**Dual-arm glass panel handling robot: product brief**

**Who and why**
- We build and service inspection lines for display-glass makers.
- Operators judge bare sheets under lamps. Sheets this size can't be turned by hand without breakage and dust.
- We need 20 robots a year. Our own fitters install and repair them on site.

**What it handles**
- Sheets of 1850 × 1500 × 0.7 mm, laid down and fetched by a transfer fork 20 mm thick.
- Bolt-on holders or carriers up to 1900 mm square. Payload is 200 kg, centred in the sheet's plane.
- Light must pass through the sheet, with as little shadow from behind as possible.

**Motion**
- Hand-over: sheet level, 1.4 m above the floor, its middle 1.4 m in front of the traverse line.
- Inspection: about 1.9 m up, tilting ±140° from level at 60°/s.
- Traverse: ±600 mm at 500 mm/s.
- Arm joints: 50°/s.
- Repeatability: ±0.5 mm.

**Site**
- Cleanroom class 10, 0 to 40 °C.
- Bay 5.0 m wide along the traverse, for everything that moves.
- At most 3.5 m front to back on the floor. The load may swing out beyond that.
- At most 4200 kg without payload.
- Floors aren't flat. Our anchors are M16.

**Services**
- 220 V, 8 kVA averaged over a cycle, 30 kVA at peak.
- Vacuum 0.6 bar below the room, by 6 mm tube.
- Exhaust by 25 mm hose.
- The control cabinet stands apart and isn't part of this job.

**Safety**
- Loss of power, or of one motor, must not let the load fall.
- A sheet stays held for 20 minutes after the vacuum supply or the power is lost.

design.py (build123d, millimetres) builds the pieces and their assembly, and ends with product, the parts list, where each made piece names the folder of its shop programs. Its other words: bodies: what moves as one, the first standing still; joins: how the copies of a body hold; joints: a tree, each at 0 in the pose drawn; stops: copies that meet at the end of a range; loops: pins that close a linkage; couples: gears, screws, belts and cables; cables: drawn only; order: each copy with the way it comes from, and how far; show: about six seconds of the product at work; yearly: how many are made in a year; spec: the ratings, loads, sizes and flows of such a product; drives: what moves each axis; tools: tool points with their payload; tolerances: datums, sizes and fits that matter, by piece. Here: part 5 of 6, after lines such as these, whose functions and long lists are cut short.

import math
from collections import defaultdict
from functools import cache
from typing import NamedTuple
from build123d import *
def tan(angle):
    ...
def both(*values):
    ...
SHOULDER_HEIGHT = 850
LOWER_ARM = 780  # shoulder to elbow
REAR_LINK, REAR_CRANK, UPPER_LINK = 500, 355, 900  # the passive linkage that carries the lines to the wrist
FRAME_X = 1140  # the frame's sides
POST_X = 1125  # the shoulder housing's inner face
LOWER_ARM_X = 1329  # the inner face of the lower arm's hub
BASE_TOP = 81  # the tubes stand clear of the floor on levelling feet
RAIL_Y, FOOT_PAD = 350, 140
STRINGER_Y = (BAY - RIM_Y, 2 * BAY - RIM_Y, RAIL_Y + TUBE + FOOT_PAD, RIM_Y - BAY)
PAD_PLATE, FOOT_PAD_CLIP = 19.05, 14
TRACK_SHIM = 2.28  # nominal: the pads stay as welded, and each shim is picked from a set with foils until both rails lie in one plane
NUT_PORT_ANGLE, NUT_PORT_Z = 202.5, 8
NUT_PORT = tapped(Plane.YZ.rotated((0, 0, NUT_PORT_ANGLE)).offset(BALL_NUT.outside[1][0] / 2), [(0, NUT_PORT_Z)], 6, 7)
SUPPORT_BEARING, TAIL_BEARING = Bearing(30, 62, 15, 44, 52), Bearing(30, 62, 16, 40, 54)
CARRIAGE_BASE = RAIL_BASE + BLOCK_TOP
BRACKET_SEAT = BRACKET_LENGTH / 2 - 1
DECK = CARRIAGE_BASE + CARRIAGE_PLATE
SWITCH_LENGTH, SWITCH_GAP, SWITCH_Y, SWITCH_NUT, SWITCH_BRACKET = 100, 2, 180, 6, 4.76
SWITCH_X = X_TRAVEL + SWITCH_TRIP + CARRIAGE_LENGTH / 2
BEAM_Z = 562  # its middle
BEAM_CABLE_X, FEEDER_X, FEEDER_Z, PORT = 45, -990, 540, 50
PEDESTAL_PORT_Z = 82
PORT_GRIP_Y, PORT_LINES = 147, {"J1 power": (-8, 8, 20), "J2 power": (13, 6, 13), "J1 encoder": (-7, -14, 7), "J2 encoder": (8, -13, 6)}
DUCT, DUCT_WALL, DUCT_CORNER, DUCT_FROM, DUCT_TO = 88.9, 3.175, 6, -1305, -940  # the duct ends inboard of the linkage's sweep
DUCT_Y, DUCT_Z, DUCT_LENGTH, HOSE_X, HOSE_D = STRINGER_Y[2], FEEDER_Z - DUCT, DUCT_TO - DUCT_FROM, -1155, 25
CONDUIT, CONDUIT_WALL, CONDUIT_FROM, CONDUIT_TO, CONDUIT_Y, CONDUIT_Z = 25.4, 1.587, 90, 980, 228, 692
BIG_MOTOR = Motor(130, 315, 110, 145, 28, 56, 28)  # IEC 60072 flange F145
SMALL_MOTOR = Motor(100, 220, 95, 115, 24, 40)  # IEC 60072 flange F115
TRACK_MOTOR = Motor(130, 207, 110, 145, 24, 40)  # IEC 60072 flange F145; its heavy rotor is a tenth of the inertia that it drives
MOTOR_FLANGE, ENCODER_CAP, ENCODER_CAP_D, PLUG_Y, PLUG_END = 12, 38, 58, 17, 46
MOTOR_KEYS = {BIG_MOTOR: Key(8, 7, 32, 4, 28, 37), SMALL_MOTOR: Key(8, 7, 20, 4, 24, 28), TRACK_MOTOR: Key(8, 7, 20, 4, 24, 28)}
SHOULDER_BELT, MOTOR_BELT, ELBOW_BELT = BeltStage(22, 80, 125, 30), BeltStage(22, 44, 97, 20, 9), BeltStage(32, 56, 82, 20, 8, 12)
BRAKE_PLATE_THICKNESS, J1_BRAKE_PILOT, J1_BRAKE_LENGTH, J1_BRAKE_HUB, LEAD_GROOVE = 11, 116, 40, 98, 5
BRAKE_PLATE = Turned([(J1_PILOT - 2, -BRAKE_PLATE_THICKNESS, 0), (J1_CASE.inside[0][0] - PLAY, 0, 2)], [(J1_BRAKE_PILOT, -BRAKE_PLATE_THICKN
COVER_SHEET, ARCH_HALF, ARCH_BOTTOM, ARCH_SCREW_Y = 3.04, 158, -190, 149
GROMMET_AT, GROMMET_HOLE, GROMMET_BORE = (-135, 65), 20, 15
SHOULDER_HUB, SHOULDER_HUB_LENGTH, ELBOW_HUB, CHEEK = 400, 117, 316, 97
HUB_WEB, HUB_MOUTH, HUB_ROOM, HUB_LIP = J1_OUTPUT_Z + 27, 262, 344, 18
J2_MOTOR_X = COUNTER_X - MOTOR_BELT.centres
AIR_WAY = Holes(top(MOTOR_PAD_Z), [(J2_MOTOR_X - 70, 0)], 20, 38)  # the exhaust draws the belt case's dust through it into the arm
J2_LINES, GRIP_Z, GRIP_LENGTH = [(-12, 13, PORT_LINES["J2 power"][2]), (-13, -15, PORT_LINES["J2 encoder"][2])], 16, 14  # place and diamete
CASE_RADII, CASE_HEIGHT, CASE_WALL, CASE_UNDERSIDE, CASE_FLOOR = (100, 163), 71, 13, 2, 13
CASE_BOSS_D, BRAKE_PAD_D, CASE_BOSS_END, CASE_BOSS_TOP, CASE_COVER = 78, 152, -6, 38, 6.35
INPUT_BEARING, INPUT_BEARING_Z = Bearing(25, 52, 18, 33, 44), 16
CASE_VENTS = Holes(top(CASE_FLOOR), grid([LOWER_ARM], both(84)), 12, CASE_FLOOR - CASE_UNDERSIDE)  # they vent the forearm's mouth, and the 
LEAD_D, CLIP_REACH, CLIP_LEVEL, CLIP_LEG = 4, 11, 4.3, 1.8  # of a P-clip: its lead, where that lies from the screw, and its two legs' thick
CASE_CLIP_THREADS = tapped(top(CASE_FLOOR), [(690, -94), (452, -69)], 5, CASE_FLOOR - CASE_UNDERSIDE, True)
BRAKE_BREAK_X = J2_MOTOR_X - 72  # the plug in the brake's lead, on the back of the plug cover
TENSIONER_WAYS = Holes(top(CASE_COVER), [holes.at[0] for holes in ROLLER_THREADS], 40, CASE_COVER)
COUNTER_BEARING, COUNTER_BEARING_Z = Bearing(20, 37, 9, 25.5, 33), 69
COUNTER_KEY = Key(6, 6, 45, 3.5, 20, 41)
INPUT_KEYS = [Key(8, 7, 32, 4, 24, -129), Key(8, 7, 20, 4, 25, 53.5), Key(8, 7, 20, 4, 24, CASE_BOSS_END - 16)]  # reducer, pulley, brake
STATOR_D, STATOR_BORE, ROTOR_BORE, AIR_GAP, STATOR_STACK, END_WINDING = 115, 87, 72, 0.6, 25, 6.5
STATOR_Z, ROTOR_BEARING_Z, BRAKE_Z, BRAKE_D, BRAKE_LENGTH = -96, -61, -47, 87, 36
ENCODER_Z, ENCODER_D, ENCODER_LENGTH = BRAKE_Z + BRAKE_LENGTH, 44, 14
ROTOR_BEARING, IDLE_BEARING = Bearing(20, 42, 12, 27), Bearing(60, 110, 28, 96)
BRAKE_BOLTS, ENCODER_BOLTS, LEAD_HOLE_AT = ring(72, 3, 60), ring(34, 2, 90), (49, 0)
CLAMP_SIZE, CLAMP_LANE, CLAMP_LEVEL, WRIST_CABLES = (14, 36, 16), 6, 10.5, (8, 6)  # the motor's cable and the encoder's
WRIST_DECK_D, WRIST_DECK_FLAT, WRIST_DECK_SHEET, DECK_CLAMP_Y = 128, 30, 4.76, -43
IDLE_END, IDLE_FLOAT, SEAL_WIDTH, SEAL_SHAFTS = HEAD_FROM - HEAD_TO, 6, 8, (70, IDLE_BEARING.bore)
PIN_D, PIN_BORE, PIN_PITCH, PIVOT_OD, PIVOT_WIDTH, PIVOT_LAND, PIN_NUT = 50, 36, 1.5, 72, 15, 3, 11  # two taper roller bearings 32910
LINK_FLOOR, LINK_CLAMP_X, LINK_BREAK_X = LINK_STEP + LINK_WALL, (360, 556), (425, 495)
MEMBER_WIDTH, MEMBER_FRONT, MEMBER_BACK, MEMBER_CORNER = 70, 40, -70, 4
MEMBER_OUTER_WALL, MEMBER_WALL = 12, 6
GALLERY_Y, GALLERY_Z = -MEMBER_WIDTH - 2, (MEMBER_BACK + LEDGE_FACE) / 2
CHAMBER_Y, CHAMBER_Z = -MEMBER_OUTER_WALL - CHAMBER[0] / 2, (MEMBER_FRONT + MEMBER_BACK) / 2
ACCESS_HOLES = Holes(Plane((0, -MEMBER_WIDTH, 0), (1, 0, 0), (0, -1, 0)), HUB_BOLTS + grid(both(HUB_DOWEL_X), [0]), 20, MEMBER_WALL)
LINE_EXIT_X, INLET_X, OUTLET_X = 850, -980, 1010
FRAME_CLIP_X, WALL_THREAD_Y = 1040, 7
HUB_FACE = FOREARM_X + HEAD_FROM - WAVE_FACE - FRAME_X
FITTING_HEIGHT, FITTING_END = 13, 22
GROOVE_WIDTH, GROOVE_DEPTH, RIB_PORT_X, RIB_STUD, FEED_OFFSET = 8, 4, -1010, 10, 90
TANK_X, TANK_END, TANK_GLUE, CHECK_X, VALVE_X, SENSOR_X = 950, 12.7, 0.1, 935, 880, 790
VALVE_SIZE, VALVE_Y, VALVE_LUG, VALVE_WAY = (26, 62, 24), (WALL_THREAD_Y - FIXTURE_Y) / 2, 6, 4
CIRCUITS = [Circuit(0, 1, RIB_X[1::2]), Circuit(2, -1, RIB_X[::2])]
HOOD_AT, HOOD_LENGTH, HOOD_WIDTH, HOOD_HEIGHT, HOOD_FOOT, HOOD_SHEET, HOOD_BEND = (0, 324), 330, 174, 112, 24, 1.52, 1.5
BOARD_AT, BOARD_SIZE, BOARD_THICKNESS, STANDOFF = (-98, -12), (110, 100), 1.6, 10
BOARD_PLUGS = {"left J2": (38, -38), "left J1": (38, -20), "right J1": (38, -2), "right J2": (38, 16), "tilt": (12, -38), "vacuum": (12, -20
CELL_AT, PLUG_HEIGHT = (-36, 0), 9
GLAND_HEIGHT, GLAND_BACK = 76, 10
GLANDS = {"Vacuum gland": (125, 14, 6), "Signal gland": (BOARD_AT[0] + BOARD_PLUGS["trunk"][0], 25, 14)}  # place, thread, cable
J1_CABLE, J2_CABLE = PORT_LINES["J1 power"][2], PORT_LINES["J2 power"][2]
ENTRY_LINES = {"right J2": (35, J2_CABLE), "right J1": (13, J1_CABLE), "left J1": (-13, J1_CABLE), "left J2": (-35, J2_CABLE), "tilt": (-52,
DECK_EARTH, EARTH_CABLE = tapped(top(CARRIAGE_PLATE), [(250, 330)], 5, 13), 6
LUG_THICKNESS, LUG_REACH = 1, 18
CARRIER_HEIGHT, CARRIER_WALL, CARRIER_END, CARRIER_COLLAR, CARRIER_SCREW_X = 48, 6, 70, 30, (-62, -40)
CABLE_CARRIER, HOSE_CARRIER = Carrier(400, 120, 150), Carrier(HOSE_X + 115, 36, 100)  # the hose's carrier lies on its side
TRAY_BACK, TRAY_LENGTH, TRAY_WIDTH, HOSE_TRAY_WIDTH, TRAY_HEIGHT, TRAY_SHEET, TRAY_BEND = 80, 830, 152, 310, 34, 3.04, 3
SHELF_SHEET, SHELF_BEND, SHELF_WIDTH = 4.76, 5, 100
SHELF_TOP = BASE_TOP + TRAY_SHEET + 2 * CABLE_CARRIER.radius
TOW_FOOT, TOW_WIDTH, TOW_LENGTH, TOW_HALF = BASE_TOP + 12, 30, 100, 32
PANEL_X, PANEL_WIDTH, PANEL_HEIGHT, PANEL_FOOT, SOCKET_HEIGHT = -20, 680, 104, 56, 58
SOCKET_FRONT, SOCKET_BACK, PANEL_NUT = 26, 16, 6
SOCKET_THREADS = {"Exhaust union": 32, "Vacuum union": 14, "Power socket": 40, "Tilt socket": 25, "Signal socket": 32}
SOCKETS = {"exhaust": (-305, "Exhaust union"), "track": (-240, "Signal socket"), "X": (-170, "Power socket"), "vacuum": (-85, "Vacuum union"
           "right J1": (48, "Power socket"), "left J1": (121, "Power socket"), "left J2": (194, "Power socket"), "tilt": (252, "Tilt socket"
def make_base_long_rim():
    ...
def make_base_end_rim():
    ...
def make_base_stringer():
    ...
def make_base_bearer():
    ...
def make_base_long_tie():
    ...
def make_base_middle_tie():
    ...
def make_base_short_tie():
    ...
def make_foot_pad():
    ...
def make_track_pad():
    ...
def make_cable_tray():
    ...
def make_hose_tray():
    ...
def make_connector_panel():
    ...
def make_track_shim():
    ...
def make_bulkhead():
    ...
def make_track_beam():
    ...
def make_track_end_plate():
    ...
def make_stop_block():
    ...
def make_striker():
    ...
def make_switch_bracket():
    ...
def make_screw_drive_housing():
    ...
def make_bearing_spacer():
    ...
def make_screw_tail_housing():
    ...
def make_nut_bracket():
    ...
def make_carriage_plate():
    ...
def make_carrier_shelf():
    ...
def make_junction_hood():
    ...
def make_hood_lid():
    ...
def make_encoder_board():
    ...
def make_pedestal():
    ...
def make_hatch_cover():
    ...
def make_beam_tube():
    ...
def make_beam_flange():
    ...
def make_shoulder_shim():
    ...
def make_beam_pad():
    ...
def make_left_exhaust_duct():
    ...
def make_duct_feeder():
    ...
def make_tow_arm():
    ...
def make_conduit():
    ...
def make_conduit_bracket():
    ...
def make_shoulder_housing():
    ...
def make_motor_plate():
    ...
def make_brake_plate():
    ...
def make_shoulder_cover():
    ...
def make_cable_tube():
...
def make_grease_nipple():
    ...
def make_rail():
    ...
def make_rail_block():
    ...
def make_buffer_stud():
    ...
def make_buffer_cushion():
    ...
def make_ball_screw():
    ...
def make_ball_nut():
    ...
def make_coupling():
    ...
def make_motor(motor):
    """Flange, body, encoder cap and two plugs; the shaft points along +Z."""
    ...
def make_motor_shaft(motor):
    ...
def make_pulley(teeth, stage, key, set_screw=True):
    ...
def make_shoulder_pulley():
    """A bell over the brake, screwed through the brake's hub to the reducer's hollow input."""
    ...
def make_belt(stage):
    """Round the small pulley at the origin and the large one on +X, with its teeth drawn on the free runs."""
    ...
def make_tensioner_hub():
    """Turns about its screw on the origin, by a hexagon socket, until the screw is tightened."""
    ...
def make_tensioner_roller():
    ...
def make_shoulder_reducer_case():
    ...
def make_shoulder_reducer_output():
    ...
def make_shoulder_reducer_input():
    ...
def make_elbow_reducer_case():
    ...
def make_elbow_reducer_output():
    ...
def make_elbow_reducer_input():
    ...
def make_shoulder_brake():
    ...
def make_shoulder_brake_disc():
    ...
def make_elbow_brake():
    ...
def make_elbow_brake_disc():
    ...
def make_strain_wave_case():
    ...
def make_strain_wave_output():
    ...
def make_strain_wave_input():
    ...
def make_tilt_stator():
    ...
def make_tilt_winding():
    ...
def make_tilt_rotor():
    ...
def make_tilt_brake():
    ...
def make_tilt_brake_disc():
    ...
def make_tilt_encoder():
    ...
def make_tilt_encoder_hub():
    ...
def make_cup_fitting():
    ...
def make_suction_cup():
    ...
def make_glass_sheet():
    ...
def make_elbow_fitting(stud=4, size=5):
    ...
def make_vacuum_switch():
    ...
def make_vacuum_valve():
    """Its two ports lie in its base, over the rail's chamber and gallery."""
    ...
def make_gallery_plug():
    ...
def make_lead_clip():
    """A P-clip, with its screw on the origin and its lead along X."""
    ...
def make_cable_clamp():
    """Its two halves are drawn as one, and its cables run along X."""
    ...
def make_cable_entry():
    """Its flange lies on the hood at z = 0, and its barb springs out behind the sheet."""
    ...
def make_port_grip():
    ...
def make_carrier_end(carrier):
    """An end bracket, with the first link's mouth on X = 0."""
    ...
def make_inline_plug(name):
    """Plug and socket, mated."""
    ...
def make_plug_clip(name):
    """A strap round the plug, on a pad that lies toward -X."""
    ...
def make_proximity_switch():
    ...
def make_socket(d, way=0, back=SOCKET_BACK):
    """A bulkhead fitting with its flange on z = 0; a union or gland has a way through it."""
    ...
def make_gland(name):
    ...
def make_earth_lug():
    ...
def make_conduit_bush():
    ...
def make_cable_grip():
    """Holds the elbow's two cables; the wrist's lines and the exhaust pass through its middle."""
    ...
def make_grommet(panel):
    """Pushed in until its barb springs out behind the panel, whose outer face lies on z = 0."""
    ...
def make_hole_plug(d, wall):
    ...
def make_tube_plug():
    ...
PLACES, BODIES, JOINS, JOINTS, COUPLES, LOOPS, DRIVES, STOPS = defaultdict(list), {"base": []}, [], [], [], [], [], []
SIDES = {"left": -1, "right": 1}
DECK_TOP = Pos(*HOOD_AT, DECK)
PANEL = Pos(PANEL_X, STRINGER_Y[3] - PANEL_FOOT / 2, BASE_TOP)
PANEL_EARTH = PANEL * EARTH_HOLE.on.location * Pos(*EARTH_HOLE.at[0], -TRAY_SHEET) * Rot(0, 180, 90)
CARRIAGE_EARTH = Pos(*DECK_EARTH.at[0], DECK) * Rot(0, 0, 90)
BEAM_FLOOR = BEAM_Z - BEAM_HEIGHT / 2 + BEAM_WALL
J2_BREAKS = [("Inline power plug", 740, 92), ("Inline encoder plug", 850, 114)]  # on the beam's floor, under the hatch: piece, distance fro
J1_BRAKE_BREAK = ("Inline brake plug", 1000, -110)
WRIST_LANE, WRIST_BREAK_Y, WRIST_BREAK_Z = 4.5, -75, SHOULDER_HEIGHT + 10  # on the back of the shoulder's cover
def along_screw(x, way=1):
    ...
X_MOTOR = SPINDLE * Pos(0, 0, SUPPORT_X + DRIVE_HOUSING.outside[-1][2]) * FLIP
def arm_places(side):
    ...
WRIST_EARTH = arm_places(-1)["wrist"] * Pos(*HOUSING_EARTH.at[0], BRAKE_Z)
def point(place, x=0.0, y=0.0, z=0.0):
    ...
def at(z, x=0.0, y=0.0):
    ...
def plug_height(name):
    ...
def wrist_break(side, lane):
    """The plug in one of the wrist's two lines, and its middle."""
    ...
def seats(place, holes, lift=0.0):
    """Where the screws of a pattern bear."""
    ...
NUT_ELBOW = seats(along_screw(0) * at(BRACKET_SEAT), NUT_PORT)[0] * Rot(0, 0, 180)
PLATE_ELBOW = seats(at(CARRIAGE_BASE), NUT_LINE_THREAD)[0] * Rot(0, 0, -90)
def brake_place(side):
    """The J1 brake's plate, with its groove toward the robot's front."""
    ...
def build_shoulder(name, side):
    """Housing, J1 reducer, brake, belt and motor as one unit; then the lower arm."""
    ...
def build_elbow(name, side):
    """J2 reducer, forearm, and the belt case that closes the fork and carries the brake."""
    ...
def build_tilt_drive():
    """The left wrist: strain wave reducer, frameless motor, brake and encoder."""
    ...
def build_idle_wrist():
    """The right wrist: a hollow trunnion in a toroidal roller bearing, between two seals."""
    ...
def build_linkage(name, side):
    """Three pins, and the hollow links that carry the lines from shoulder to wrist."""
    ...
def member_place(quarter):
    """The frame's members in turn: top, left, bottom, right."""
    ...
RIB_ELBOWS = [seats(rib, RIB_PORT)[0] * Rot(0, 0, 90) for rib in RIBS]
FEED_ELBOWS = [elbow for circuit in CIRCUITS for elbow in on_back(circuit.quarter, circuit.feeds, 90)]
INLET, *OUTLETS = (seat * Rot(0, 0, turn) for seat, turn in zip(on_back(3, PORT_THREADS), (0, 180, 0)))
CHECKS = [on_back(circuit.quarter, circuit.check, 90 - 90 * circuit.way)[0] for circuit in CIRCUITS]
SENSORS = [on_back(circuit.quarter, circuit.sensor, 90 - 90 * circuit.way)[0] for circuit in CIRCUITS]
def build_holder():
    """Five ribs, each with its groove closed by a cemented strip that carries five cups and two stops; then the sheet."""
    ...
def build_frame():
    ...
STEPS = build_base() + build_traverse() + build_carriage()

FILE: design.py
for hand, sign in SIDES.items():
    STEPS += build_shoulder(hand, sign) + build_elbow(hand, sign) + (build_tilt_drive() if sign < 0 else build_idle_wrist()) + build_linkage(hand, sign)
STEPS += build_frame() + build_holder()


def cable(d, *corners, finish="black rubber", bend=3.2):
    """A line through corners of (body, point), each rounded to a radius of bend diameters, or to the one that follows its point."""
    spots, radii = [Vector(corner[1]) for corner in corners], [(*corner, bend * d)[2] for corner in corners]
    runs = [b - a for a, b in zip(spots, spots[1:])]
    room = [run.length for run in runs]
    wanted = [0, *(radius * tan(a.get_angle(b) / 2) for radius, a, b in zip(radii[1:], runs, runs[1:])), 0]
    marks = [(corners[0][0], spots[0], runs[0])]
    for k in range(1, len(runs)):
        cut = wanted[k] * min(1, *(0.98 * room[j] / (wanted[j] + wanted[j + 1]) for j in (k - 1, k)))
        marks += [(corners[k][0], spots[k] + runs[k + j].normalized() * cut * (2 * j + 1), runs[k + j]) for j in (-1, 0) if cut > 0.5 or j]
    marks.append((corners[-1][0], spots[-1], runs[-1]))
    return {"d": d, "finish": finish, "through": [[body, [round(v, 2) for v in spot], [round(v, 4) for v in run.normalized()]] for body, spot, run in marks]}


def on(body, place, *spots):
    return [(body, point(place, *spot)) for spot in spots]


def from_socket(name, x, z, run):
    across = SOCKETS[name][0] + x
    return on("base", PANEL, (across, TRAY_SHEET - SOCKET_BACK, SOCKET_HEIGHT + z), (across, -run, SOCKET_HEIGHT + z))


def to_plug(body, place, motor, power, run):
    y, z = PLUG_Y if power else -PLUG_Y, ENCODER_CAP / 2 - motor.length
    return on(body, place, (-PLUG_END - run, y, z), (-PLUG_END, y, z))


def from_board(plug, height):
    x, y = (a + b for a, b in zip(BOARD_AT, BOARD_PLUGS[plug]))
    return on("carriage", DECK_TOP, (x, y, STANDOFF + BOARD_THICKNESS + PLUG_HEIGHT), (x, y, height))


def across_hood(plug, height, y, to_x):
    """From the board to the right side, under the motors' cables."""
    return from_board(plug, height) + on("carriage", DECK_TOP, (-28, y, height), (to_x, y, height))


WORLD = Location()
UNDER_TRACK = BASE_TOP + (PAD_PLATE + TRACK_SHIM) / 2
BLUE_HOSE, POWER, SIGNAL, EARTH = "#2f6fd0 plastic", "#d9731a rubber", "#55585e rubber", "green-yellow plastic"
LOWER_RUN, UPPER_RUN = BASE_TOP + TRAY_SHEET + CARRIER_HEIGHT / 2, SHELF_TOP + CARRIER_HEIGHT / 2
# What the carrier holds, from its front lane to its back: where each line turns toward the carriage, and its diameter.
CARRIED = {"earth": (DECK_EARTH.at[0][0], EARTH_CABLE), "vacuum": GLANDS["Vacuum gland"][::2], **ENTRY_LINES, "trunk": GLANDS["Signal gland"][::2]}


def carrier_loop(y):
    """From the fixed end bracket's mouth to the moving one's."""
    x, far, radius = CABLE_CARRIER.x, CABLE_CARRIER.loop, CABLE_CARRIER.radius
    return [("base", (x, y, LOWER_RUN)), ("carriage", (far, y, LOWER_RUN), radius), ("carriage", (far, y, UPPER_RUN), radius), ("carriage", (x, y, UPPER_RUN))]


def carried(line, start=None):
    """From the panel through the carrier, and down into the hood."""
    names, (turn_x, d) = list(CARRIED), CARRIED[line]
    y = STRINGER_Y[2] - CABLE_CARRIER.inside / 2 + sum(CARRIED[other][1] + 2 for other in names[:names.index(line)]) + 2 + d / 2
    corners = start or from_socket(line, 0, 0, 200)
    corners += on("base", WORLD, (corners[-1][1][0], y, LOWER_RUN)) + carrier_loop(y)
    if start:
        return corners + on("carriage", WORLD, (turn_x, y, UPPER_RUN))
    return corners + on("carriage", WORLD, (CABLE_CARRIER.x - SHELF_WIDTH - 20, y, UPPER_RUN), (turn_x, y, DECK + GLAND_HEIGHT), (turn_x, HOOD_AT[1] + 50, DECK + GLAND_HEIGHT))


def under_track(x, y, socket, dx, dz):
    """From the panel across the lattice, along behind the track, and under its rear beam."""
    start = from_socket(socket, dx, dz, 120)
    return [*start, *on("base", WORLD, (start[0][1][0], STRINGER_Y[2] + 150, UNDER_TRACK), (start[0][1][0], y, UNDER_TRACK), (x, y, UNDER_TRACK), (x, RAIL_Y - 100, UNDER_TRACK))]


def into_beam(side, line):
    """Through the grip in the pedestal's port, and up into the beam."""
    out, up, _ = PORT_LINES[line]
    x, z = side * (BEAM_CABLE_X + out), DECK + PEDESTAL_PORT_Z + up
    return on("carriage", WORLD, (x, PORT_GRIP_Y + 40, z), (x, up, z), (x, up, BEAM_Z - out))


def through_clip(body, seat, run=1):
    return on(body, seat, *[(run * x, CLIP_REACH, CLIP_LEVEL) for x in both(20)])


def brake_leads(name, side):
    """Each reducer's brake has a plug, and from there joins the brake pair of its motor's cable."""
    place, lower, (plug, x, y) = arm_places(side), f"{name} lower arm", J1_BRAKE_BREAK
    groove, level, edge = LEAD_GROOVE / 2 - BRAKE_PLATE_THICKNESS, BEAM_FLOOR + plug_height(plug), BRAKE_PLATE.outside[0][0] / 2
    joint = to_plug("carriage", place["J1 motor"], BIG_MOTOR, True, 30)[0][1]
    shoulder = [*on("carriage", brake_place(side), (J1_BRAKE_PILOT / 2, 0, groove), (edge + 16, 0, groove)),
                *on("carriage", WORLD, (side * (POST_X + 30), -edge - 10, SHOULDER_HEIGHT - 100), (side * (POST_X + 30), y - 8, SHOULDER_HEIGHT - 180), (side * (POST_X + 10), y, level + 8),
                    (side * (x + 50), y, level), (side * (x - 60), y, level), (joint[0] + side * 24, joint[1], level + 20), (joint[0] + side * 4, *joint[1:]))]
    case, arm, vent, floor = place["belt case"], place["lower arm"], CASE_VENTS.at[0], CASE_FLOOR + CLIP_LEVEL
    level = plug_height(plug) - CHEEK
    elbow = [*on(lower, case, (LOWER_ARM + 15, -72.5, -35), (vent[0], vent[1] + 1, -35), (vent[0], vent[1] + 1, floor + 4)),
             *[corner for seat in seats(case, CASE_CLIP_THREADS) for corner in through_clip(lower, seat, -1)],
             *on(lower, case, (J2_MOTOR_X - 32, -54, floor), (*AIR_WAY.at[0], floor + 2), (*AIR_WAY.at[0], -110)),
             *on(lower, arm, (BRAKE_BREAK_X, -44, -30), (BRAKE_BREAK_X, -44, level), (BRAKE_BREAK_X, 48, level), (J2_MOTOR_X - PLUG_END, 48, level + 12)),
             *on(lower, case, (J2_MOTOR_X - PLUG_END - 4, PLUG_Y + J2_CABLE / 2, ENCODER_CAP / 2 - SMALL_MOTOR.length))]
    return [cable(LEAD_D, *corners, finish=POWER) for corners in (shoulder, elbow)]


def arm_cables(name, side):
    place, lower = arm_places(side), f"{name} lower arm"
    lines, j2_motor = [], place["belt case"] * at(0, J2_MOTOR_X)

    def start(joint, power, height):
        plug = f"{name} {joint}"
        if power:
            return carried(plug) + into_beam(side, f"{joint} power")
        return (from_board(plug, height) if side < 0 else across_hood(plug, height, -45, BEAM_CABLE_X)) + into_beam(side, f"{joint} encoder")

    for power, d in ((True, J1_CABLE), (False, PORT_LINES["J1 encoder"][2])):
        end = to_plug("carriage", place["J1 motor"], BIG_MOTOR, power, 70 if power else 105)
        lines.append(cable(d, *start("J1", power, 46), *on("carriage", WORLD, (side * 500, *end[0][1][1:])), *end, finish=POWER if power else SIGNAL))
    for (u, y, d), power, (plug, _, lane) in zip(J2_LINES, (True, False), J2_BREAKS):
        mouth, level = point(place["lower arm"], u, y, POST_X + (24 if power else 12) - LOWER_ARM_X), BEAM_FLOOR + plug_height(plug)
        lines.append(cable(d, *start("J2", power, 56), *on("carriage", WORLD, (side * 500, lane, level), (mouth[0], lane, level), (mouth[0], lane, BEAM_Z + 200), mouth),
                           *on(lower, place["lower arm"], (u, y, HUB_WEB + 23), (J2_MOTOR_X - PLUG_END - 43, y, HUB_WEB + 23)),
                           *to_plug(lower, j2_motor, SMALL_MOTOR, power, 43), finish=POWER if power else SIGNAL))
    return lines + brake_leads(name, side)


def to_wrist(name, side, lane, front):
    """Up behind the beam, through conduit, shoulder and cable tube, and along the hollow links; lane is the line's place beside the other."""
    place, rear, upper = arm_places(side), f"{name} rear link", f"{name} upper link"
    y, grommet, inside = CONDUIT_Y - 6, (GROMMET_AT[1], SHOULDER_HEIGHT + GROMMET_AT[0] - 0.78 * lane), side * (POST_X + 42 + 1.4 * lane)
    plug = wrist_break(side, lane)[1][:2]
    axis = point(place["lower arm"], 8, lane, POST_X + 28 + 1.4 * lane - LOWER_ARM_X)
    clamped = [(x, math.copysign(CLAMP_LANE, lane), LINK_FLOOR + CLAMP_LEVEL) for x in (LINK_CLAMP_X[0] - 40, *LINK_CLAMP_X, LINK_CLAMP_X[1] + 40)]
    over_nut = [(-11, 57), (26, 57), (70, 31), (150, 26)]
    return [*on("carriage", WORLD, (side * (72 + lane), y, DECK + front), (side * (72 + lane), y, DECK + 150), (side * (56 + lane), CONDUIT_Y, CONDUIT_Z - lane),
                (side * (CONDUIT_TO + 25), CONDUIT_Y, CONDUIT_Z - lane), (side * (POST_X - 45), *grommet), (inside, *grommet), (*plug, grommet[1] + 30),
                (*plug, WRIST_BREAK_Z + 80), (*axis[:2], WRIST_BREAK_Z + 80), axis),
            *on(f"{name} lower arm", place["lower arm"], (4, lane, HUB_WEB + 40)),
            *on(rear, place["rear link"], *[(x, lane, z) for x, z in over_nut], (REAR_LINK + 8, lane, 26)),
            *on(rear, place["crank"], (-8, -lane, 44), (REAR_CRANK + 8, -lane, 44)),
            *on(upper, place["upper link"], *[(x, lane, z) for x, z in over_nut], *clamped, *[(UPPER_LINK - x, lane, z) for x, z in over_nut[::-1]])]


def wrist_loop(lane, radius):
    """Out of the wrist pin, once round the encoder and through the deck's clamp; lane is the cable's place in the clamp."""
    left, r, level = arm_places(-1)["wrist"], lane - DECK_CLAMP_Y, ENCODER_Z + WRIST_DECK_SHEET + CLAMP_LEVEL
    foot = point(left.inverse() * arm_places(-1)["upper link"], UPPER_LINK + 11, math.copysign(WRIST_LANE, lane))[:2]
    return [*on("left forearm", left, (*foot, 10.5)), *[(*corner, radius) for corner in on("left forearm", left, (r - 28, r, 10.5), (-r, r, level), (-r, -r, level))]], level


def wrist_lines():
    left, winding = arm_places(-1)["wrist"], STATOR_Z + STATOR_STACK + END_WINDING
    (motor, level), (encoder, _), branch = wrist_loop(CLAMP_LANE, 30), wrist_loop(-CLAMP_LANE, 18), (*LEAD_HOLE_AT, ENCODER_Z - 10)
    outer, inner = DECK_CLAMP_Y - CLAMP_LANE, DECK_CLAMP_Y + CLAMP_LANE
    return [cable(WRIST_CABLES[0], *carried("tilt"), *to_wrist("left", -1, WRIST_LANE, GLAND_HEIGHT), *motor,
                  *on("left forearm", left, (32, outer, level), (*LEAD_HOLE_AT, level), (*LEAD_HOLE_AT, winding)), finish=POWER),
            cable(3, *on("left forearm", left, branch, (46, 26, ENCODER_Z - 16), (30, 31.5, ENCODER_Z - 16)), finish=POWER),  # the brake's pair and the earth core leave the motor's cable
            cable(3, *on("left forearm", left, branch, (46, -36, BRAKE_Z + 8)), *on("left forearm", WRIST_EARTH, (LUG_REACH + 12, 0, 2.5), (LUG_REACH, 0, 2.5)), finish=EARTH),
            cable(WRIST_CABLES[1], *from_board("tilt", 42), *to_wrist("left", -1, -WRIST_LANE, 46), *encoder,
                  *on("left forearm", left, (28, inner, level), (28, -9, ENCODER_Z + 10), (21.5, -2.5, ENCODER_Z + 10)), finish=SIGNAL)]


def frame_lines():
    """Hose and cable go through the right wrist and along the idle side to its two exits; only there does the cable fork to both rails."""
    right, idle, fitting, clipped = arm_places(1)["wrist"], member_place(3), MEMBER_BACK - FITTING_HEIGHT, (-WALL_THREAD_Y - CLIP_REACH, MEMBER_BACK - CLIP_LEVEL)
    mouth, fork = (FITTING_END, 0, FITTING_HEIGHT), (LINE_EXIT_X, CHAMBER_Y + 3.5, -40)
    lines = [cable(6, *carried("vacuum"), *on("carriage", DECK_TOP, (GLANDS["Vacuum gland"][0], -42, 58)), *to_wrist("right", 1, WRIST_LANE, 42), *on("right forearm", right, (0, WRIST_LANE, 0)),
                   *on("frame", idle, (-5, HUB_FACE, 0), (-5, CHAMBER_Y - 3.5, 0), (-LINE_EXIT_X, CHAMBER_Y - 3.5, 0), (-LINE_EXIT_X, CHAMBER_Y - 3.5, fitting - 14), (INLET_X + 55, GALLERY_Y, fitting)),
                   *on("frame", INLET, mouth), finish=BLUE_HOSE),
             cable(6, *across_hood("vacuum", 40, -46, 72), *to_wrist("right", 1, -WRIST_LANE, 42), *on("right forearm", right, (0, -WRIST_LANE, 0)),
                   *on("frame", idle, (5, HUB_FACE, 0), (5, fork[1], 0), (*fork[:2], 0), fork)),
             cable(LEAD_D, *from_board("valve", 40), *on("carriage", DECK_TOP, (-57, -39, 40)))]  # the valves' cores join that cable at the board
    for circuit, outlet, check, sensor in zip(CIRCUITS, OUTLETS, CHECKS, SENSORS):
        rail, end, half = member_place(circuit.quarter), -circuit.way, VALVE_SIZE[0] / 2
        branch = [fork] if end > 0 else [fork, (-LINE_EXIT_X, *fork[1:])]
        lines += [cable(6, *on("frame", outlet, mouth), *on("frame", idle, (end * (FRAME_X + CHAMBER_Y), GALLERY_Y, fitting)), *on("frame", check, mouth), finish=BLUE_HOSE),
                  cable(LEAD_D, *on("frame", idle, *branch, (end * LINE_EXIT_X, fork[1], fitting - 8), (end * (LINE_EXIT_X + 90), *clipped),
                                    (end * (FRAME_X + clipped[0]), *clipped)),
                        *on("frame", rail, (-end * (CHECK_X + 10), *clipped), (-end * (VALVE_X + half), -24, fitting + 4))),
                  cable(LEAD_D, *on("frame", rail, (-end * (VALVE_X - half), GALLERY_Y, fitting)), *on("frame", sensor, mouth))]  # the switch's cores go on from the valve's plug
    for rib, feed in zip(RIB_ELBOWS, FEED_ELBOWS):
        lines.append(cable(6, *on("frame", rib, (FITTING_END, 0, FITTING_HEIGHT), (FITTING_END + 12, 0, FITTING_HEIGHT)),
                           *on("frame", feed, (RIB_PORT_X + FRAME_X + GALLERY_Y, 0, FITTING_HEIGHT), (FITTING_END, 0, FITTING_HEIGHT)), finish="clear"))
    return lines


def base_lines():
    lug = on("base", PANEL_EARTH, (LUG_REACH, 0, 2.5), (44, 0, 2.5), (44, 0, 45))
    grease = [*on("carriage", NUT_ELBOW, (FITTING_END, 0, FITTING_HEIGHT), (65, 0, FITTING_HEIGHT)), *on("carriage", along_screw(0), (-190, 38, BRACKET_SEAT + NUT_PORT_Z)),
              *on("carriage", PLATE_ELBOW, (130, 0, FITTING_HEIGHT), (FITTING_END, 0, FITTING_HEIGHT))]
    lines = [cable(6, *grease, finish="black plastic"),
             cable(14, *carried("trunk")[:-1], *from_board("trunk", GLAND_HEIGHT)[::-1]),
             cable(4, *from_socket("X", 7, -14, 45), *lug[::-1], finish=EARTH),
             cable(EARTH_CABLE, *carried("earth", lug[:2] + on("base", PANEL_EARTH, (44, 0, 200))), *on("carriage", CARRIAGE_EARTH, (150, 0, 2.5), (LUG_REACH, 0, 2.5)), finish=EARTH)]
    for d, power, socket, dx, dz, x, y in ((13, True, "X", 0, 0, 1000, 476), (6, False, "track", 6, 4, 1030, 460)):
        lines.append(cable(d, *under_track(x, y, socket, dx, dz), *to_plug("base", X_MOTOR, TRACK_MOTOR, power, 50), finish=POWER if power else SIGNAL))
    for side, dx in ((-1, -7), (1, -1)):
        lines.append(cable(4, *under_track(side * SWITCH_X, 450, "track", dx, -4),
                           *on("base", WORLD, *[(side * SWITCH_X, side * SWITCH_Y, z) for z in (UNDER_TRACK, CARRIAGE_BASE - SWITCH_GAP - SWITCH_LENGTH)])))
    # The exhaust hose hangs beside the tow arm, and rolls in a level loop in its tray.
    start, towed, fixed = from_socket("exhaust", 0, 0, 130), TOW_FOOT + CARRIER_HEIGHT / 2, DUCT_Y + 2 * HOSE_CARRIER.radius
    loop = [("base", (HOSE_CARRIER.x, fixed, LOWER_RUN)), ("carriage", (HOSE_CARRIER.loop, fixed, LOWER_RUN), HOSE_CARRIER.radius),
            ("carriage", (HOSE_CARRIER.loop, DUCT_Y, towed), HOSE_CARRIER.radius), ("carriage", (HOSE_CARRIER.x, DUCT_Y, towed))]
    turn_x = HOSE_CARRIER.x - TRAY_BACK - 90
    lines.append(cable(HOSE_D, *start, *on("base", WORLD, (turn_x, start[1][1][1], LOWER_RUN), (turn_x, fixed, LOWER_RUN)), *loop,
                       *on("carriage", WORLD, (HOSE_X, DUCT_Y, towed), (HOSE_X, DUCT_Y, DUCT_Z - DUCT / 2 - SOCKET_FRONT))))
    side = (CABLE_CARRIER.inside - CARRIER_HEIGHT) / 2 + CARRIER_WALL
    return lines + [cable(HOSE_D + 7, *loop, finish="black plastic")] + [cable(CARRIER_HEIGHT, *carrier_loop(STRINGER_Y[2] + y), finish="black plastic") for y in (-side, 0, side)]


if __name__ == "__main__":
    assembly = Compound(children=[
        *[place * make_base_stringer() for place in PLACES["Base stringer"]],  # Base stringer
        *[place * make_base_long_tie() for place in PLACES["Base long tie"]],  # Base long tie
        *[place * make_base_bearer() for place in PLACES["Base bearer"]],  # Base bearer
        *[place * make_base_middle_tie() for place in PLACES["Base middle tie"]],  # Base middle tie
        *[place * make_base_short_tie() for place in PLACES["Base short tie"]],  # Base short tie
        *[place * make_base_long_rim() for place in PLACES["Base long rim"]],  # Base long rim
        *[place * make_base_end_rim() for place in PLACES["Base end rim"]],  # Base end rim
        *[place * make_bulkhead() for place in PLACES["Bulkhead"]],  # Bulkhead
        *[place * make_foot_pad() for place in PLACES["Foot pad"]],  # Foot pad
        *[place * make_track_pad() for place in PLACES["Track pad"]],  # Track pad
        *[place * make_track_shim() for place in PLACES["Track shim"]],  # Track shim
        *[place * make_cable_tray() for place in PLACES["Cable tray"]],  # Cable tray
        *[place * make_hose_tray() for place in PLACES["Hose tray"]],  # Hose tray
        *[place * make_carrier_end(CABLE_CARRIER) for place in PLACES["Cable carrier end"]],  # Cable carrier end
        *[place * make_carrier_end(HOSE_CARRIER) for place in PLACES["Hose carrier end"]],  # Hose carrier end
        *[place * make_connector_panel() for place in PLACES["Connector panel"]],  # Connector panel
        *[place * make_levelling_foot() for place in PLACES["Levelling foot"]],  # Levelling foot
        *[place * make_hexagon_nut(20, 30, 10) for place in PLACES["Foot nut"]],  # Foot nut
        *[place * make_socket(32, 22) for place in PLACES["Exhaust union"]],  # Exhaust union
        *[place * make_hexagon_nut(32, 40, PANEL_NUT) for place in PLACES["Panel nut M32"]],  # Panel nut M32
        *[place * make_socket(14, 4) for place in PLACES["Vacuum union"]],  # Vacuum union
        *[place * make_hexagon_nut(14, 22, PANEL_NUT) for place in PLACES["Panel nut M14"]],  # Panel nut M14
        *[place * make_socket(SOCKET_THREADS["Power socket"]) for place in PLACES["Power socket"]],  # Power socket
        *[place * make_socket(SOCKET_THREADS["Tilt socket"]) for place in PLACES["Tilt socket"]],  # Tilt socket
        *[place * make_hexagon_nut(40, 48, PANEL_NUT) for place in PLACES["Panel nut M40"]],  # Panel nut M40
        *[place * make_socket(32) for place in PLACES["Signal socket"]],  # Signal socket
        *[place * make_earth_lug() for place in PLACES["Earth lug"]],  # Earth lug
        *[place * make_cap_screw(5, 10) for place in PLACES["Earth stud"]],  # Earth stud
        *[place * make_hexagon_nut(5, 8, 4.7) for place in PLACES["Earth nut"]],  # Earth nut
        *[place * make_rail_block() for place in PLACES["Rail block"]],  # Rail block
        *[place * make_track_beam() for place in PLACES["Track beam"]],  # Track beam
        *[place * make_rail() for place in PLACES["Profile rail"]],  # Profile rail
        *[place * make_striker() for place in PLACES["Striker"]],  # Striker
        *[place * make_stop_block() for place in PLACES["Stop block"]],  # Stop block
        *[place * make_buffer_stud() for place in PLACES["Buffer stud"]],  # Buffer stud
        *[place * make_buffer_cushion() for place in PLACES["Buffer cushion"]],  # Buffer cushion
        *[place * make_carriage_plate() for place in PLACES["Carriage plate"]],  # Carriage plate
        *[place * make_carrier_shelf() for place in PLACES["Carrier shelf"]],  # Carrier shelf
        *[place * make_nut_bracket() for place in PLACES["Nut bracket"]],  # Nut bracket
        *[place * make_ball_screw() for place in PLACES["Ball screw"]],  # Ball screw
        *[place * make_ball_nut() for place in PLACES["Ball nut"]],  # Ball nut
        *[place * make_grease_nipple() for place in PLACES["Grease nipple"]],  # Grease nipple
        *[place * make_elbow_fitting(6, NUT_PORT.d) for place in PLACES["Grease elbow"]],  # Grease elbow

        *[place * make_inner_ring(TAIL_BEARING) for place in PLACES["Tail bearing inner ring"]],  # Tail bearing inner ring
        *[place * make_outer_ring(TAIL_BEARING) for place in PLACES["Tail bearing outer ring"]],  # Tail bearing outer ring
        *[place * make_circlip(28.6, 36, 1.5) for place in PLACES["Shaft circlip 30"]],  # Shaft circlip 30
        *[place * make_screw_tail_housing() for place in PLACES["Screw tail housing"]],  # Screw tail housing
        *[place * make_screw_drive_housing() for place in PLACES["Screw drive housing"]],  # Screw drive housing
        *[place * make_inner_ring(SUPPORT_BEARING) for place in PLACES["Support bearing inner ring"]],  # Support bearing inner ring
        *[place * make_outer_ring(SUPPORT_BEARING) for place in PLACES["Support bearing outer ring"]],  # Support bearing outer ring
        *[place * make_bearing_spacer() for place in PLACES["Bearing spacer"]],  # Bearing spacer
        *[place * make_slotted_nut(30, 45, 12) for place in PLACES["Screw lock nut"]],  # Screw lock nut
        *[place * make_coupling() for place in PLACES["Coupling"]],  # Coupling
        *[place * make_motor(TRACK_MOTOR) for place in PLACES["Servo motor 1.8 kW"]],  # Servo motor 1.8 kW
        *[place * make_motor_shaft(TRACK_MOTOR) for place in PLACES["Servo motor 1.8 kW shaft"]],  # Servo motor 1.8 kW shaft
        *[place * make_motor(SMALL_MOTOR) for place in PLACES["Servo motor 3 kW"]],  # Servo motor 3 kW
        *[place * make_motor_shaft(SMALL_MOTOR) for place in PLACES["Servo motor 3 kW shaft"]],  # Servo motor 3 kW shaft
        *[place * make_switch_bracket() for place in PLACES["Switch bracket"]],  # Switch bracket
        *[place * make_proximity_switch() for place in PLACES["Overtravel switch"]],  # Overtravel switch
        *[place * make_hexagon_nut(12, 18, SWITCH_NUT) for place in PLACES["Switch nut"]],  # Switch nut
        *[place * make_track_end_plate() for place in PLACES["Track end plate"]],  # Track end plate
        *[place * make_beam_tube() for place in PLACES["Beam tube"]],  # Beam tube
        *[place * make_beam_pad() for place in PLACES["Beam pad"]],  # Beam pad
        *[place * make_beam_flange() for place in PLACES["Beam flange"]],  # Beam flange
        *[place * make_shoulder_shim() for place in PLACES["Shoulder shim"]],  # Shoulder shim
        *[place * make_round_cover() for place in PLACES["Beam cover"]],  # Beam cover
        *[place * make_left_exhaust_duct() for place in PLACES["Left exhaust duct"]],  # Left exhaust duct
        *[place * make_conduit_bracket() for place in PLACES["Conduit bracket"]],  # Conduit bracket
        *[place * make_conduit() for place in PLACES["Conduit"]],  # Conduit
        *[place * make_conduit_bush() for place in PLACES["Conduit bush"]],  # Conduit bush
        *[place * make_tube_plug() for place in PLACES["Duct plug"]],  # Duct plug
        *[place * make_duct_feeder() for place in PLACES["Duct feeder"]],  # Duct feeder
        *[place * make_tow_arm() for place in PLACES["Tow arm"]],  # Tow arm
        *[place * make_junction_hood() for place in PLACES["Junction hood"]],  # Junction hood
        *[place * make_clinch_nut() for place in PLACES["Clinch nut"]],  # Clinch nut
        *[place * make_gland("Vacuum gland") for place in PLACES["Vacuum gland"]],  # Vacuum gland
        *[place * make_cable_entry() for place in PLACES["Cable entry"]],  # Cable entry
        *[place * make_gland("Signal gland") for place in PLACES["Signal gland"]],  # Signal gland
        *[place * make_hexagon_nut(25, 33, PANEL_NUT) for place in PLACES["Panel nut M25"]],  # Panel nut M25
        *[place * make_pedestal() for place in PLACES["Pedestal"]],  # Pedestal
        *[place * make_port_grip() for place in PLACES["Port grip"]],  # Port grip
        *[place * make_standoff() for place in PLACES["Standoff"]],  # Standoff
        *[place * make_encoder_board() for place in PLACES["Encoder board"]],  # Encoder board
        *[place * make_vacuum_valve() for place in PLACES["Vacuum valve"]],  # Vacuum valve
        *[place * make_hood_lid() for place in PLACES["Hood lid"]],  # Hood lid
        *[place * make_shoulder_reducer_case() for place in PLACES["J1 reducer case"]],  # J1 reducer case
        *[place * make_shoulder_reducer_output() for place in PLACES["J1 reducer output"]],  # J1 reducer output
        *[place * make_shoulder_reducer_input() for place in PLACES["J1 reducer input"]],  # J1 reducer input
        *[place * make_brake_plate() for place in PLACES["Brake plate"]],  # Brake plate
        *[place * make_shoulder_brake() for place in PLACES["J1 brake"]],  # J1 brake
        *[place * make_shoulder_brake_disc() for place in PLACES["J1 brake disc"]],  # J1 brake disc
        *[place * make_motor(BIG_MOTOR) for place in PLACES["Servo motor 6 kW"]],  # Servo motor 6 kW
        *[place * make_motor_shaft(BIG_MOTOR) for place in PLACES["Servo motor 6 kW shaft"]],  # Servo motor 6 kW shaft
        *[place * make_pulley(SHOULDER_BELT.small, SHOULDER_BELT, MOTOR_KEYS[BIG_MOTOR]) for place in PLACES["J1 motor pulley"]],  # J1 motor pulley
        *[place * make_shoulder_pulley() for place in PLACES["J1 reducer pulley"]],  # J1 reducer pulley
        *[place * make_belt(SHOULDER_BELT) for place in PLACES["J1 belt"]],  # J1 belt
        *[place * make_motor_plate() for place in PLACES["Motor plate"]],  # Motor plate
        *[place * make_shoulder_housing() for place in PLACES["Shoulder housing"]],  # Shoulder housing
        *[place * make_shoulder_cover() for place in PLACES["Shoulder cover"]],  # Shoulder cover
        *[place * make_grommet(COVER_SHEET) for place in PLACES["Cover grommet"]],  # Cover grommet
        *[place * make_cable_tube() for place in PLACES["Cable tube"]],  # Cable tube
        *[place * make_cable_tube_flange() for place in PLACES["Cable tube flange"]],  # Cable tube flange
        *[place * make_cable_grip() for place in PLACES["Cable grip"]],  # Cable grip
        *[place * make_inline_plug("Inline power plug") for place in PLACES["Inline power plug"]],  # Inline power plug
        *[place * make_inline_plug("Inline plug") for place in PLACES["Inline plug"]],  # Inline plug
        *[place * make_inline_plug("Inline encoder plug") for place in PLACES["Inline encoder plug"]],  # Inline encoder plug
        *[place * make_inline_plug("Inline signal plug") for place in PLACES["Inline signal plug"]],  # Inline signal plug
        *[place * make_inline_plug("Inline brake plug") for place in PLACES["Inline brake plug"]],  # Inline brake plug
        *[place * make_inline_plug("Link power plug") for place in PLACES["Link power plug"]],  # Link power plug
        *[place * make_inline_plug("Link signal plug") for place in PLACES["Link signal plug"]],  # Link signal plug
        *[place * make_inline_plug("Inline union") for place in PLACES["Inline union"]],  # Inline union
        *[place * make_plug_clip("Inline power plug") for place in PLACES["Inline power plug clip"]],  # Inline power plug clip
        *[place * make_plug_clip("Inline plug") for place in PLACES["Inline plug clip"]],  # Inline plug clip
        *[place * make_plug_clip("Inline encoder plug") for place in PLACES["Inline encoder plug clip"]],  # Inline encoder plug clip
        *[place * make_plug_clip("Inline signal plug") for place in PLACES["Inline signal plug clip"]],  # Inline signal plug clip
        *[place * make_plug_clip("Inline brake plug") for place in PLACES["Inline brake plug clip"]],  # Inline brake plug clip
        *[place * make_plug_clip("Link power plug") for place in PLACES["Link power plug clip"]],  # Link power plug clip
        *[place * make_plug_clip("Link signal plug") for place in PLACES["Link signal plug clip"]],  # Link signal plug clip
        *[place * make_plug_clip("Inline union") for place in PLACES["Inline union clip"]],  # Inline union clip
        *[place * make_hatch_cover() for place in PLACES["Hatch cover"]],  # Hatch cover
        *[place * make_lower_arm() for place in PLACES["Lower arm"]],  # Lower arm
        *[place * make_elbow_reducer_case() for place in PLACES["J2 reducer case"]],  # J2 reducer case
        *[place * make_elbow_reducer_output() for place in PLACES["J2 reducer output"]],  # J2 reducer output
        *[place * make_elbow_reducer_input() for place in PLACES["J2 reducer input"]],  # J2 reducer input
        *[place * make_elbow_brake() for place in PLACES["J2 brake"]],  # J2 brake
        *[place * make_elbow_brake_disc() for place in PLACES["J2 brake disc"]],  # J2 brake disc
        *[place * make_lead_clip() for place in PLACES["Lead clip"]],  # Lead clip
        *[place * make_round_cover() for place in PLACES["Elbow cover"]],  # Elbow cover
        *[place * make_plug_cover() for place in PLACES["Plug cover"]],  # Plug cover
        *[place * make_forearm() for place in PLACES["Forearm"]],  # Forearm
        *[place * make_pulley(MOTOR_BELT.small, MOTOR_BELT, MOTOR_KEYS[SMALL_MOTOR]) for place in PLACES["J2 motor pulley"]],  # J2 motor pulley
        *[place * make_elbow_input_shaft() for place in PLACES["Elbow input shaft"]],  # Elbow input shaft
        *[place * make_pulley(ELBOW_BELT.large, ELBOW_BELT, INPUT_KEYS[1], set_screw=False) for place in PLACES["J2 input pulley"]],  # J2 input pulley
        *[place * make_inner_ring(INPUT_BEARING) for place in PLACES["Input bearing inner ring"]],  # Input bearing inner ring
        *[place * make_outer_ring(INPUT_BEARING) for place in PLACES["Input bearing outer ring"]],  # Input bearing outer ring
        *[place * make_circlip(23.9, 30, 1.2) for place in PLACES["Shaft circlip 25"]],  # Shaft circlip 25
        *[place * make_circlip(46, 55, 2) for place in PLACES["Bore circlip 52"]],  # Bore circlip 52
        *[place * make_countershaft() for place in PLACES["Countershaft"]],  # Countershaft
        *[place * make_pulley(MOTOR_BELT.large, MOTOR_BELT, COUNTER_KEY) for place in PLACES["Countershaft large pulley"]],  # Countershaft large pulley
        *[place * make_pulley(ELBOW_BELT.small, ELBOW_BELT, COUNTER_KEY) for place in PLACES["Countershaft small pulley"]],  # Countershaft small pulley
        *[place * make_inner_ring(COUNTER_BEARING) for place in PLACES["Countershaft bearing inner ring"]],  # Countershaft bearing inner ring
        *[place * make_outer_ring(COUNTER_BEARING) for place in PLACES["Countershaft bearing outer ring"]],  # Countershaft bearing outer ring
        *[place * make_belt_case() for place in PLACES["Belt case"]],  # Belt case
        *[place * make_belt(MOTOR_BELT) for place in PLACES["J2 motor belt"]],  # J2 motor belt
        *[place * make_belt(ELBOW_BELT) for place in PLACES["J2 input belt"]],  # J2 input belt
        *[place * make_tensioner_hub() for place in PLACES["Tensioner hub"]],  # Tensioner hub
        *[place * make_tensioner_roller() for place in PLACES["Tensioner roller"]],  # Tensioner roller
        *[place * make_belt_cover() for place in PLACES["Belt cover"]],  # Belt cover
        *[place * make_hole_plug(TENSIONER_WAYS.d, CASE_COVER) for place in PLACES["Tensioner plug"]],  # Tensioner plug
        *[place * make_countershaft_cap() for place in PLACES["Countershaft cap"]],  # Countershaft cap
        *[place * make_pulley_cap() for place in PLACES["Pulley cap"]],  # Pulley cap
        *[place * make_strain_wave_case() for place in PLACES["Tilt reducer case"]],  # Tilt reducer case
        *[place * make_strain_wave_output() for place in PLACES["Tilt reducer output"]],  # Tilt reducer output
        *[place * make_strain_wave_input() for place in PLACES["Tilt reducer input"]],  # Tilt reducer input
        *[place * make_rotor_shaft() for place in PLACES["Rotor shaft"]],  # Rotor shaft
        *[place * make_tilt_rotor() for place in PLACES["Tilt rotor"]],  # Tilt rotor
        *[place * make_inner_ring(ROTOR_BEARING) for place in PLACES["Rotor bearing inner ring"]],  # Rotor bearing inner ring
        *[place * make_outer_ring(ROTOR_BEARING) for place in PLACES["Rotor bearing outer ring"]],  # Rotor bearing outer ring
        *[place * make_wave_washer() for place in PLACES["Wave washer"]],  # Wave washer
        *[place * make_tilt_motor_housing() for place in PLACES["Tilt motor housing"]],  # Tilt motor housing
        *[place * make_tilt_stator() for place in PLACES["Tilt stator"]],  # Tilt stator
        *[place * make_tilt_winding() for place in PLACES["Tilt winding"]],  # Tilt winding
        *[place * make_tilt_encoder_hub() for place in PLACES["Tilt encoder hub"]],  # Tilt encoder hub
        *[place * make_tilt_brake() for place in PLACES["Tilt brake"]],  # Tilt brake
        *[place * make_tilt_brake_disc() for place in PLACES["Tilt brake disc"]],  # Tilt brake disc
        *[place * make_tilt_encoder() for place in PLACES["Tilt encoder"]],  # Tilt encoder
        *[place * make_wrist_deck() for place in PLACES["Wrist deck"]],  # Wrist deck
        *[place * make_cable_clamp() for place in PLACES["Cable clamp"]],  # Cable clamp
        *[place * make_rear_link() for place in PLACES["Rear link"]],  # Rear link
        *[place * make_upper_link() for place in PLACES["Upper link"]],  # Upper link
        *[place * make_taper_cone() for place in PLACES["Pivot bearing cone"]],  # Pivot bearing cone
        *[place * make_taper_cup() for place in PLACES["Pivot bearing cup"]],  # Pivot bearing cup
        *[place * make_pivot_seal() for place in PLACES["Pivot seal"]],  # Pivot seal
        *[place * make_slotted_nut(PIN_D, 70, PIN_NUT) for place in PLACES["Pivot nut"]],  # Pivot nut
        *[place * make_hub_cover() for place in PLACES["Hub cover"]],  # Hub cover
        *[place * make_pivot_pin() for place in PLACES["Pivot pin"]],  # Pivot pin
        *[place * make_wrist_pin() for place in PLACES["Wrist pin"]],  # Wrist pin
        *[place * make_rear_crank() for place in PLACES["Rear crank"]],  # Rear crank
        *[place * make_pivot_cap() for place in PLACES["Rear link cap"]],  # Rear link cap
        *[place * make_rear_link_cover() for place in PLACES["Rear link cover"]],  # Rear link cover
        *[place * make_pivot_cap() for place in PLACES["Upper link cap"]],  # Upper link cap
        *[place * make_upper_link_cover() for place in PLACES["Upper link cover"]],  # Upper link cover
        *[place * make_inner_ring(IDLE_BEARING) for place in PLACES["Idle bearing inner ring"]],  # Idle bearing inner ring
        *[place * make_outer_ring(IDLE_BEARING) for place in PLACES["Idle bearing outer ring"]],  # Idle bearing outer ring
        *[place * make_trunnion() for place in PLACES["Trunnion"]],  # Trunnion
        *[place * make_idle_housing() for place in PLACES["Idle housing"]],  # Idle housing
        *[place * make_shaft_seal(SEAL_SHAFTS[0]) for place in PLACES["Shaft seal 70"]],  # Shaft seal 70
        *[place * make_shaft_seal(SEAL_SHAFTS[1]) for place in PLACES["Shaft seal 60"]],  # Shaft seal 60
        *[place * make_circlip(103.6, 112.6, 2.5) for place in PLACES["Bore circlip 110"]],  # Bore circlip 110
        *[place * make_circlip(57, 68, 2) for place in PLACES["Shaft circlip 60"]],  # Shaft circlip 60
        *[place * make_frame_rail() for place in PLACES["Frame rail"]],  # Frame rail
        *[place * make_frame_feed_rail() for place in PLACES["Frame feed rail"]],  # Frame feed rail
        *[place * make_frame_drive_side() for place in PLACES["Frame drive side"]],  # Frame drive side
        *[place * make_frame_idle_side() for place in PLACES["Frame idle side"]],  # Frame idle side
        *[place * make_corner_block() for place in PLACES["Corner block"]],  # Corner block
        *[place * make_tank_end() for place in PLACES["Tank end"]],  # Tank end
        *[place * make_gallery_plug() for place in PLACES["Gallery plug"]],  # Gallery plug
        *[place * make_holder_rib() for place in PLACES["Holder rib"]],  # Holder rib
        *[place * make_cup_strip() for place in PLACES["Cup strip"]],  # Cup strip
        *[place * make_sheet_stop() for place in PLACES["Sheet stop"]],  # Sheet stop
        *[place * make_shoulder_screw() for place in PLACES["Shoulder screw"]],  # Shoulder screw
        *[place * make_cup_fitting() for place in PLACES["Suction cup fitting"]],  # Suction cup fitting
        *[place * make_suction_cup() for place in PLACES["Suction cup"]],  # Suction cup
        *[place * make_grommet(MEMBER_WALL) for place in PLACES["Frame grommet"]],  # Frame grommet
        *[place * make_elbow_fitting() for place in PLACES["Vacuum elbow"]],  # Vacuum elbow
        *[place * make_elbow_fitting() for place in PLACES["Check valve"]],  # Check valve
        *[place * make_elbow_fitting(RIB_STUD) for place in PLACES["Rib elbow"]],  # Rib elbow
        *[place * make_vacuum_switch() for place in PLACES["Vacuum switch"]],  # Vacuum switch
        *[place * make_frame_hub() for place in PLACES["Frame hub"]],  # Frame hub
        *[place * make_pull_dowel() for place in PLACES["Pull dowel"]],  # Pull dowel
        *[place * make_hole_plug(ACCESS_HOLES.d, MEMBER_WALL) for place in PLACES["Hole plug"]],  # Hole plug
        *[place * make_glass_sheet() for place in PLACES["Glass sheet"]],  # Glass sheet
        *[place * make_button_screw(6) for place in PLACES["Button screw M5x6"]],  # Button screw M5x6
        *[place * make_button_screw(10) for place in PLACES["Button screw M5x10"]],  # Button screw M5x10
        *[place * make_button_screw(12) for place in PLACES["Button screw M5x12"]],  # Button screw M5x12
        *[place * make_button_screw(16) for place in PLACES["Button screw M5x16"]],  # Button screw M5x16
        *[place * make_cap_screw(3, 6) for place in PLACES["Cap screw M3x6"]],  # Cap screw M3x6
        *[place * make_cap_screw(3, 20) for place in PLACES["Cap screw M3x20"]],  # Cap screw M3x20
        *[place * make_cap_screw(4, 50) for place in PLACES["Cap screw M4x50"]],  # Cap screw M4x50
        *[place * make_cap_screw(5, 10) for place in PLACES["Cap screw M5x10"]],  # Cap screw M5x10
        *[place * make_cap_screw(5, 16) for place in PLACES["Cap screw M5x16"]],  # Cap screw M5x16
        *[place * make_cap_screw(6, 16) for place in PLACES["Cap screw M6x16"]],  # Cap screw M6x16
        *[place * make_cap_screw(6, 20) for place in PLACES["Cap screw M6x20"]],  # Cap screw M6x20
        *[place * make_cap_screw(6, 25) for place in PLACES["Cap screw M6x25"]],  # Cap screw M6x25
        *[place * make_cap_screw(8, 20) for place in PLACES["Thread lock screw M8x20"]],  # Thread lock screw M8x20
        *[place * make_cap_screw(8, 25) for place in PLACES["Cap screw M8x25"]],  # Cap screw M8x25
        *[place * make_cap_screw(8, 30) for place in PLACES["Cap screw M8x30"]],  # Cap screw M8x30
        *[place * make_cap_screw(8, 35) for place in PLACES["Cap screw M8x35"]],  # Cap screw M8x35
        *[place * make_cap_screw(8, 40) for place in PLACES["Cap screw M8x40"]],  # Cap screw M8x40
        *[place * make_cap_screw(8, 50) for place in PLACES["Cap screw M8x50"]],  # Cap screw M8x50
        *[place * make_cap_screw(10, 25) for place in PLACES["Cap screw M10x25"]],  # Cap screw M10x25
        *[place * make_cap_screw(10, 30) for place in PLACES["Cap screw M10x30"]],  # Cap screw M10x30
        *[place * make_cap_screw(10, 35) for place in PLACES["Cap screw M10x35"]],  # Cap screw M10x35
        *[place * make_cap_screw(12, 30) for place in PLACES["Cap screw M12x30"]],  # Cap screw M12x30
        *[place * make_cap_screw(12, 35) for place in PLACES["Cap screw M12x35"]],  # Cap screw M12x35
        *[place * make_cap_screw(12, 40) for place in PLACES["Cap screw M12x40"]],  # Cap screw M12x40
        *[place * make_cap_screw(12, 45) for place in PLACES["Cap screw M12x45"]],  # Cap screw M12x45
        *[place * make_cap_screw(12, 50) for place in PLACES["Cap screw M12x50"]],  # Cap screw M12x50
        *[place * make_cap_screw(12, 55) for place in PLACES["Cap screw M12x55"]],  # Cap screw M12x55
        *[place * make_cap_screw(16, 50) for place in PLACES["Cap screw M16x50"]],  # Cap screw M16x50
        *[place * make_cap_screw(16, 55) for place in PLACES["Cap screw M16x55"]],  # Cap screw M16x55
        *[place * make_cap_screw(16, 120) for place in PLACES["Cap screw M16x120"]],  # Cap screw M16x120
        *[place * make_dowel(5, 16) for place in PLACES["Dowel 5x16"]],  # Dowel 5x16
        *[place * make_dowel(8, 24) for place in PLACES["Dowel 8x24"]],  # Dowel 8x24
        *[place * make_dowel(10, 24) for place in PLACES["Dowel 10x24"]],  # Dowel 10x24
        *[place * make_dowel(10, 35) for place in PLACES["Dowel 10x35"]],  # Dowel 10x35
        *[place * make_key(5, 5, 16) for place in PLACES["Key 5x5x16"]],  # Key 5x5x16
        *[place * make_key(6, 6, 45) for place in PLACES["Key 6x6x45"]],  # Key 6x6x45
        *[place * make_key(8, 7, 20) for place in PLACES["Key 8x7x20"]],  # Key 8x7x20
        *[place * make_key(8, 7, 32) for place in PLACES["Key 8x7x32"]],  # Key 8x7x32
        *[place * make_cap_screw(4, 20) for place in PLACES["Thread lock screw M4x20"]],  # Thread lock screw M4x20
        *[place * make_cap_screw(4, 30) for place in PLACES["Thread lock screw M4x30"]],  # Thread lock screw M4x30
        *[place * make_cap_screw(5, 10) for place in PLACES["Thread lock screw M5x10"]],  # Thread lock screw M5x10
        *[place * make_cap_screw(5, 12) for place in PLACES["Thread lock screw M5x12"]],  # Thread lock screw M5x12
        *[place * make_cap_screw(6, 16) for place in PLACES["Thread lock screw M6x16"]],  # Thread lock screw M6x16
        *[place * make_cap_screw(6, 40) for place in PLACES["Thread lock screw M6x40"]],  # Thread lock screw M6x40
        *[place * make_cap_screw(6, 65) for place in PLACES["Thread lock screw M6x65"]],  # Thread lock screw M6x65
        *[place * make_cap_screw(8, 30) for place in PLACES["Thread lock screw M8x30"]],  # Thread lock screw M8x30
        *[place * make_set_screw() for place in PLACES["Thread lock set screw M6x10"]],  # Thread lock set screw M6x10
        *[place * make_washer() for place in PLACES["Washer M10"]],  # Washer M10
    ])

# ================================================================ the product
STEEL, SHAFT_STEEL, IRON, GREY_IRON = "mild steel S235", "alloy steel 42CrMo4", "ductile iron", "cast iron"
ALUMINIUM, SECTION, ACRYLIC = "aluminium 6061-T6", "aluminium 6063-T6", "acrylic"
BLACK, GREY, BRIGHT = "#16161a paint", "#3a3a42 paint", "aluminium"
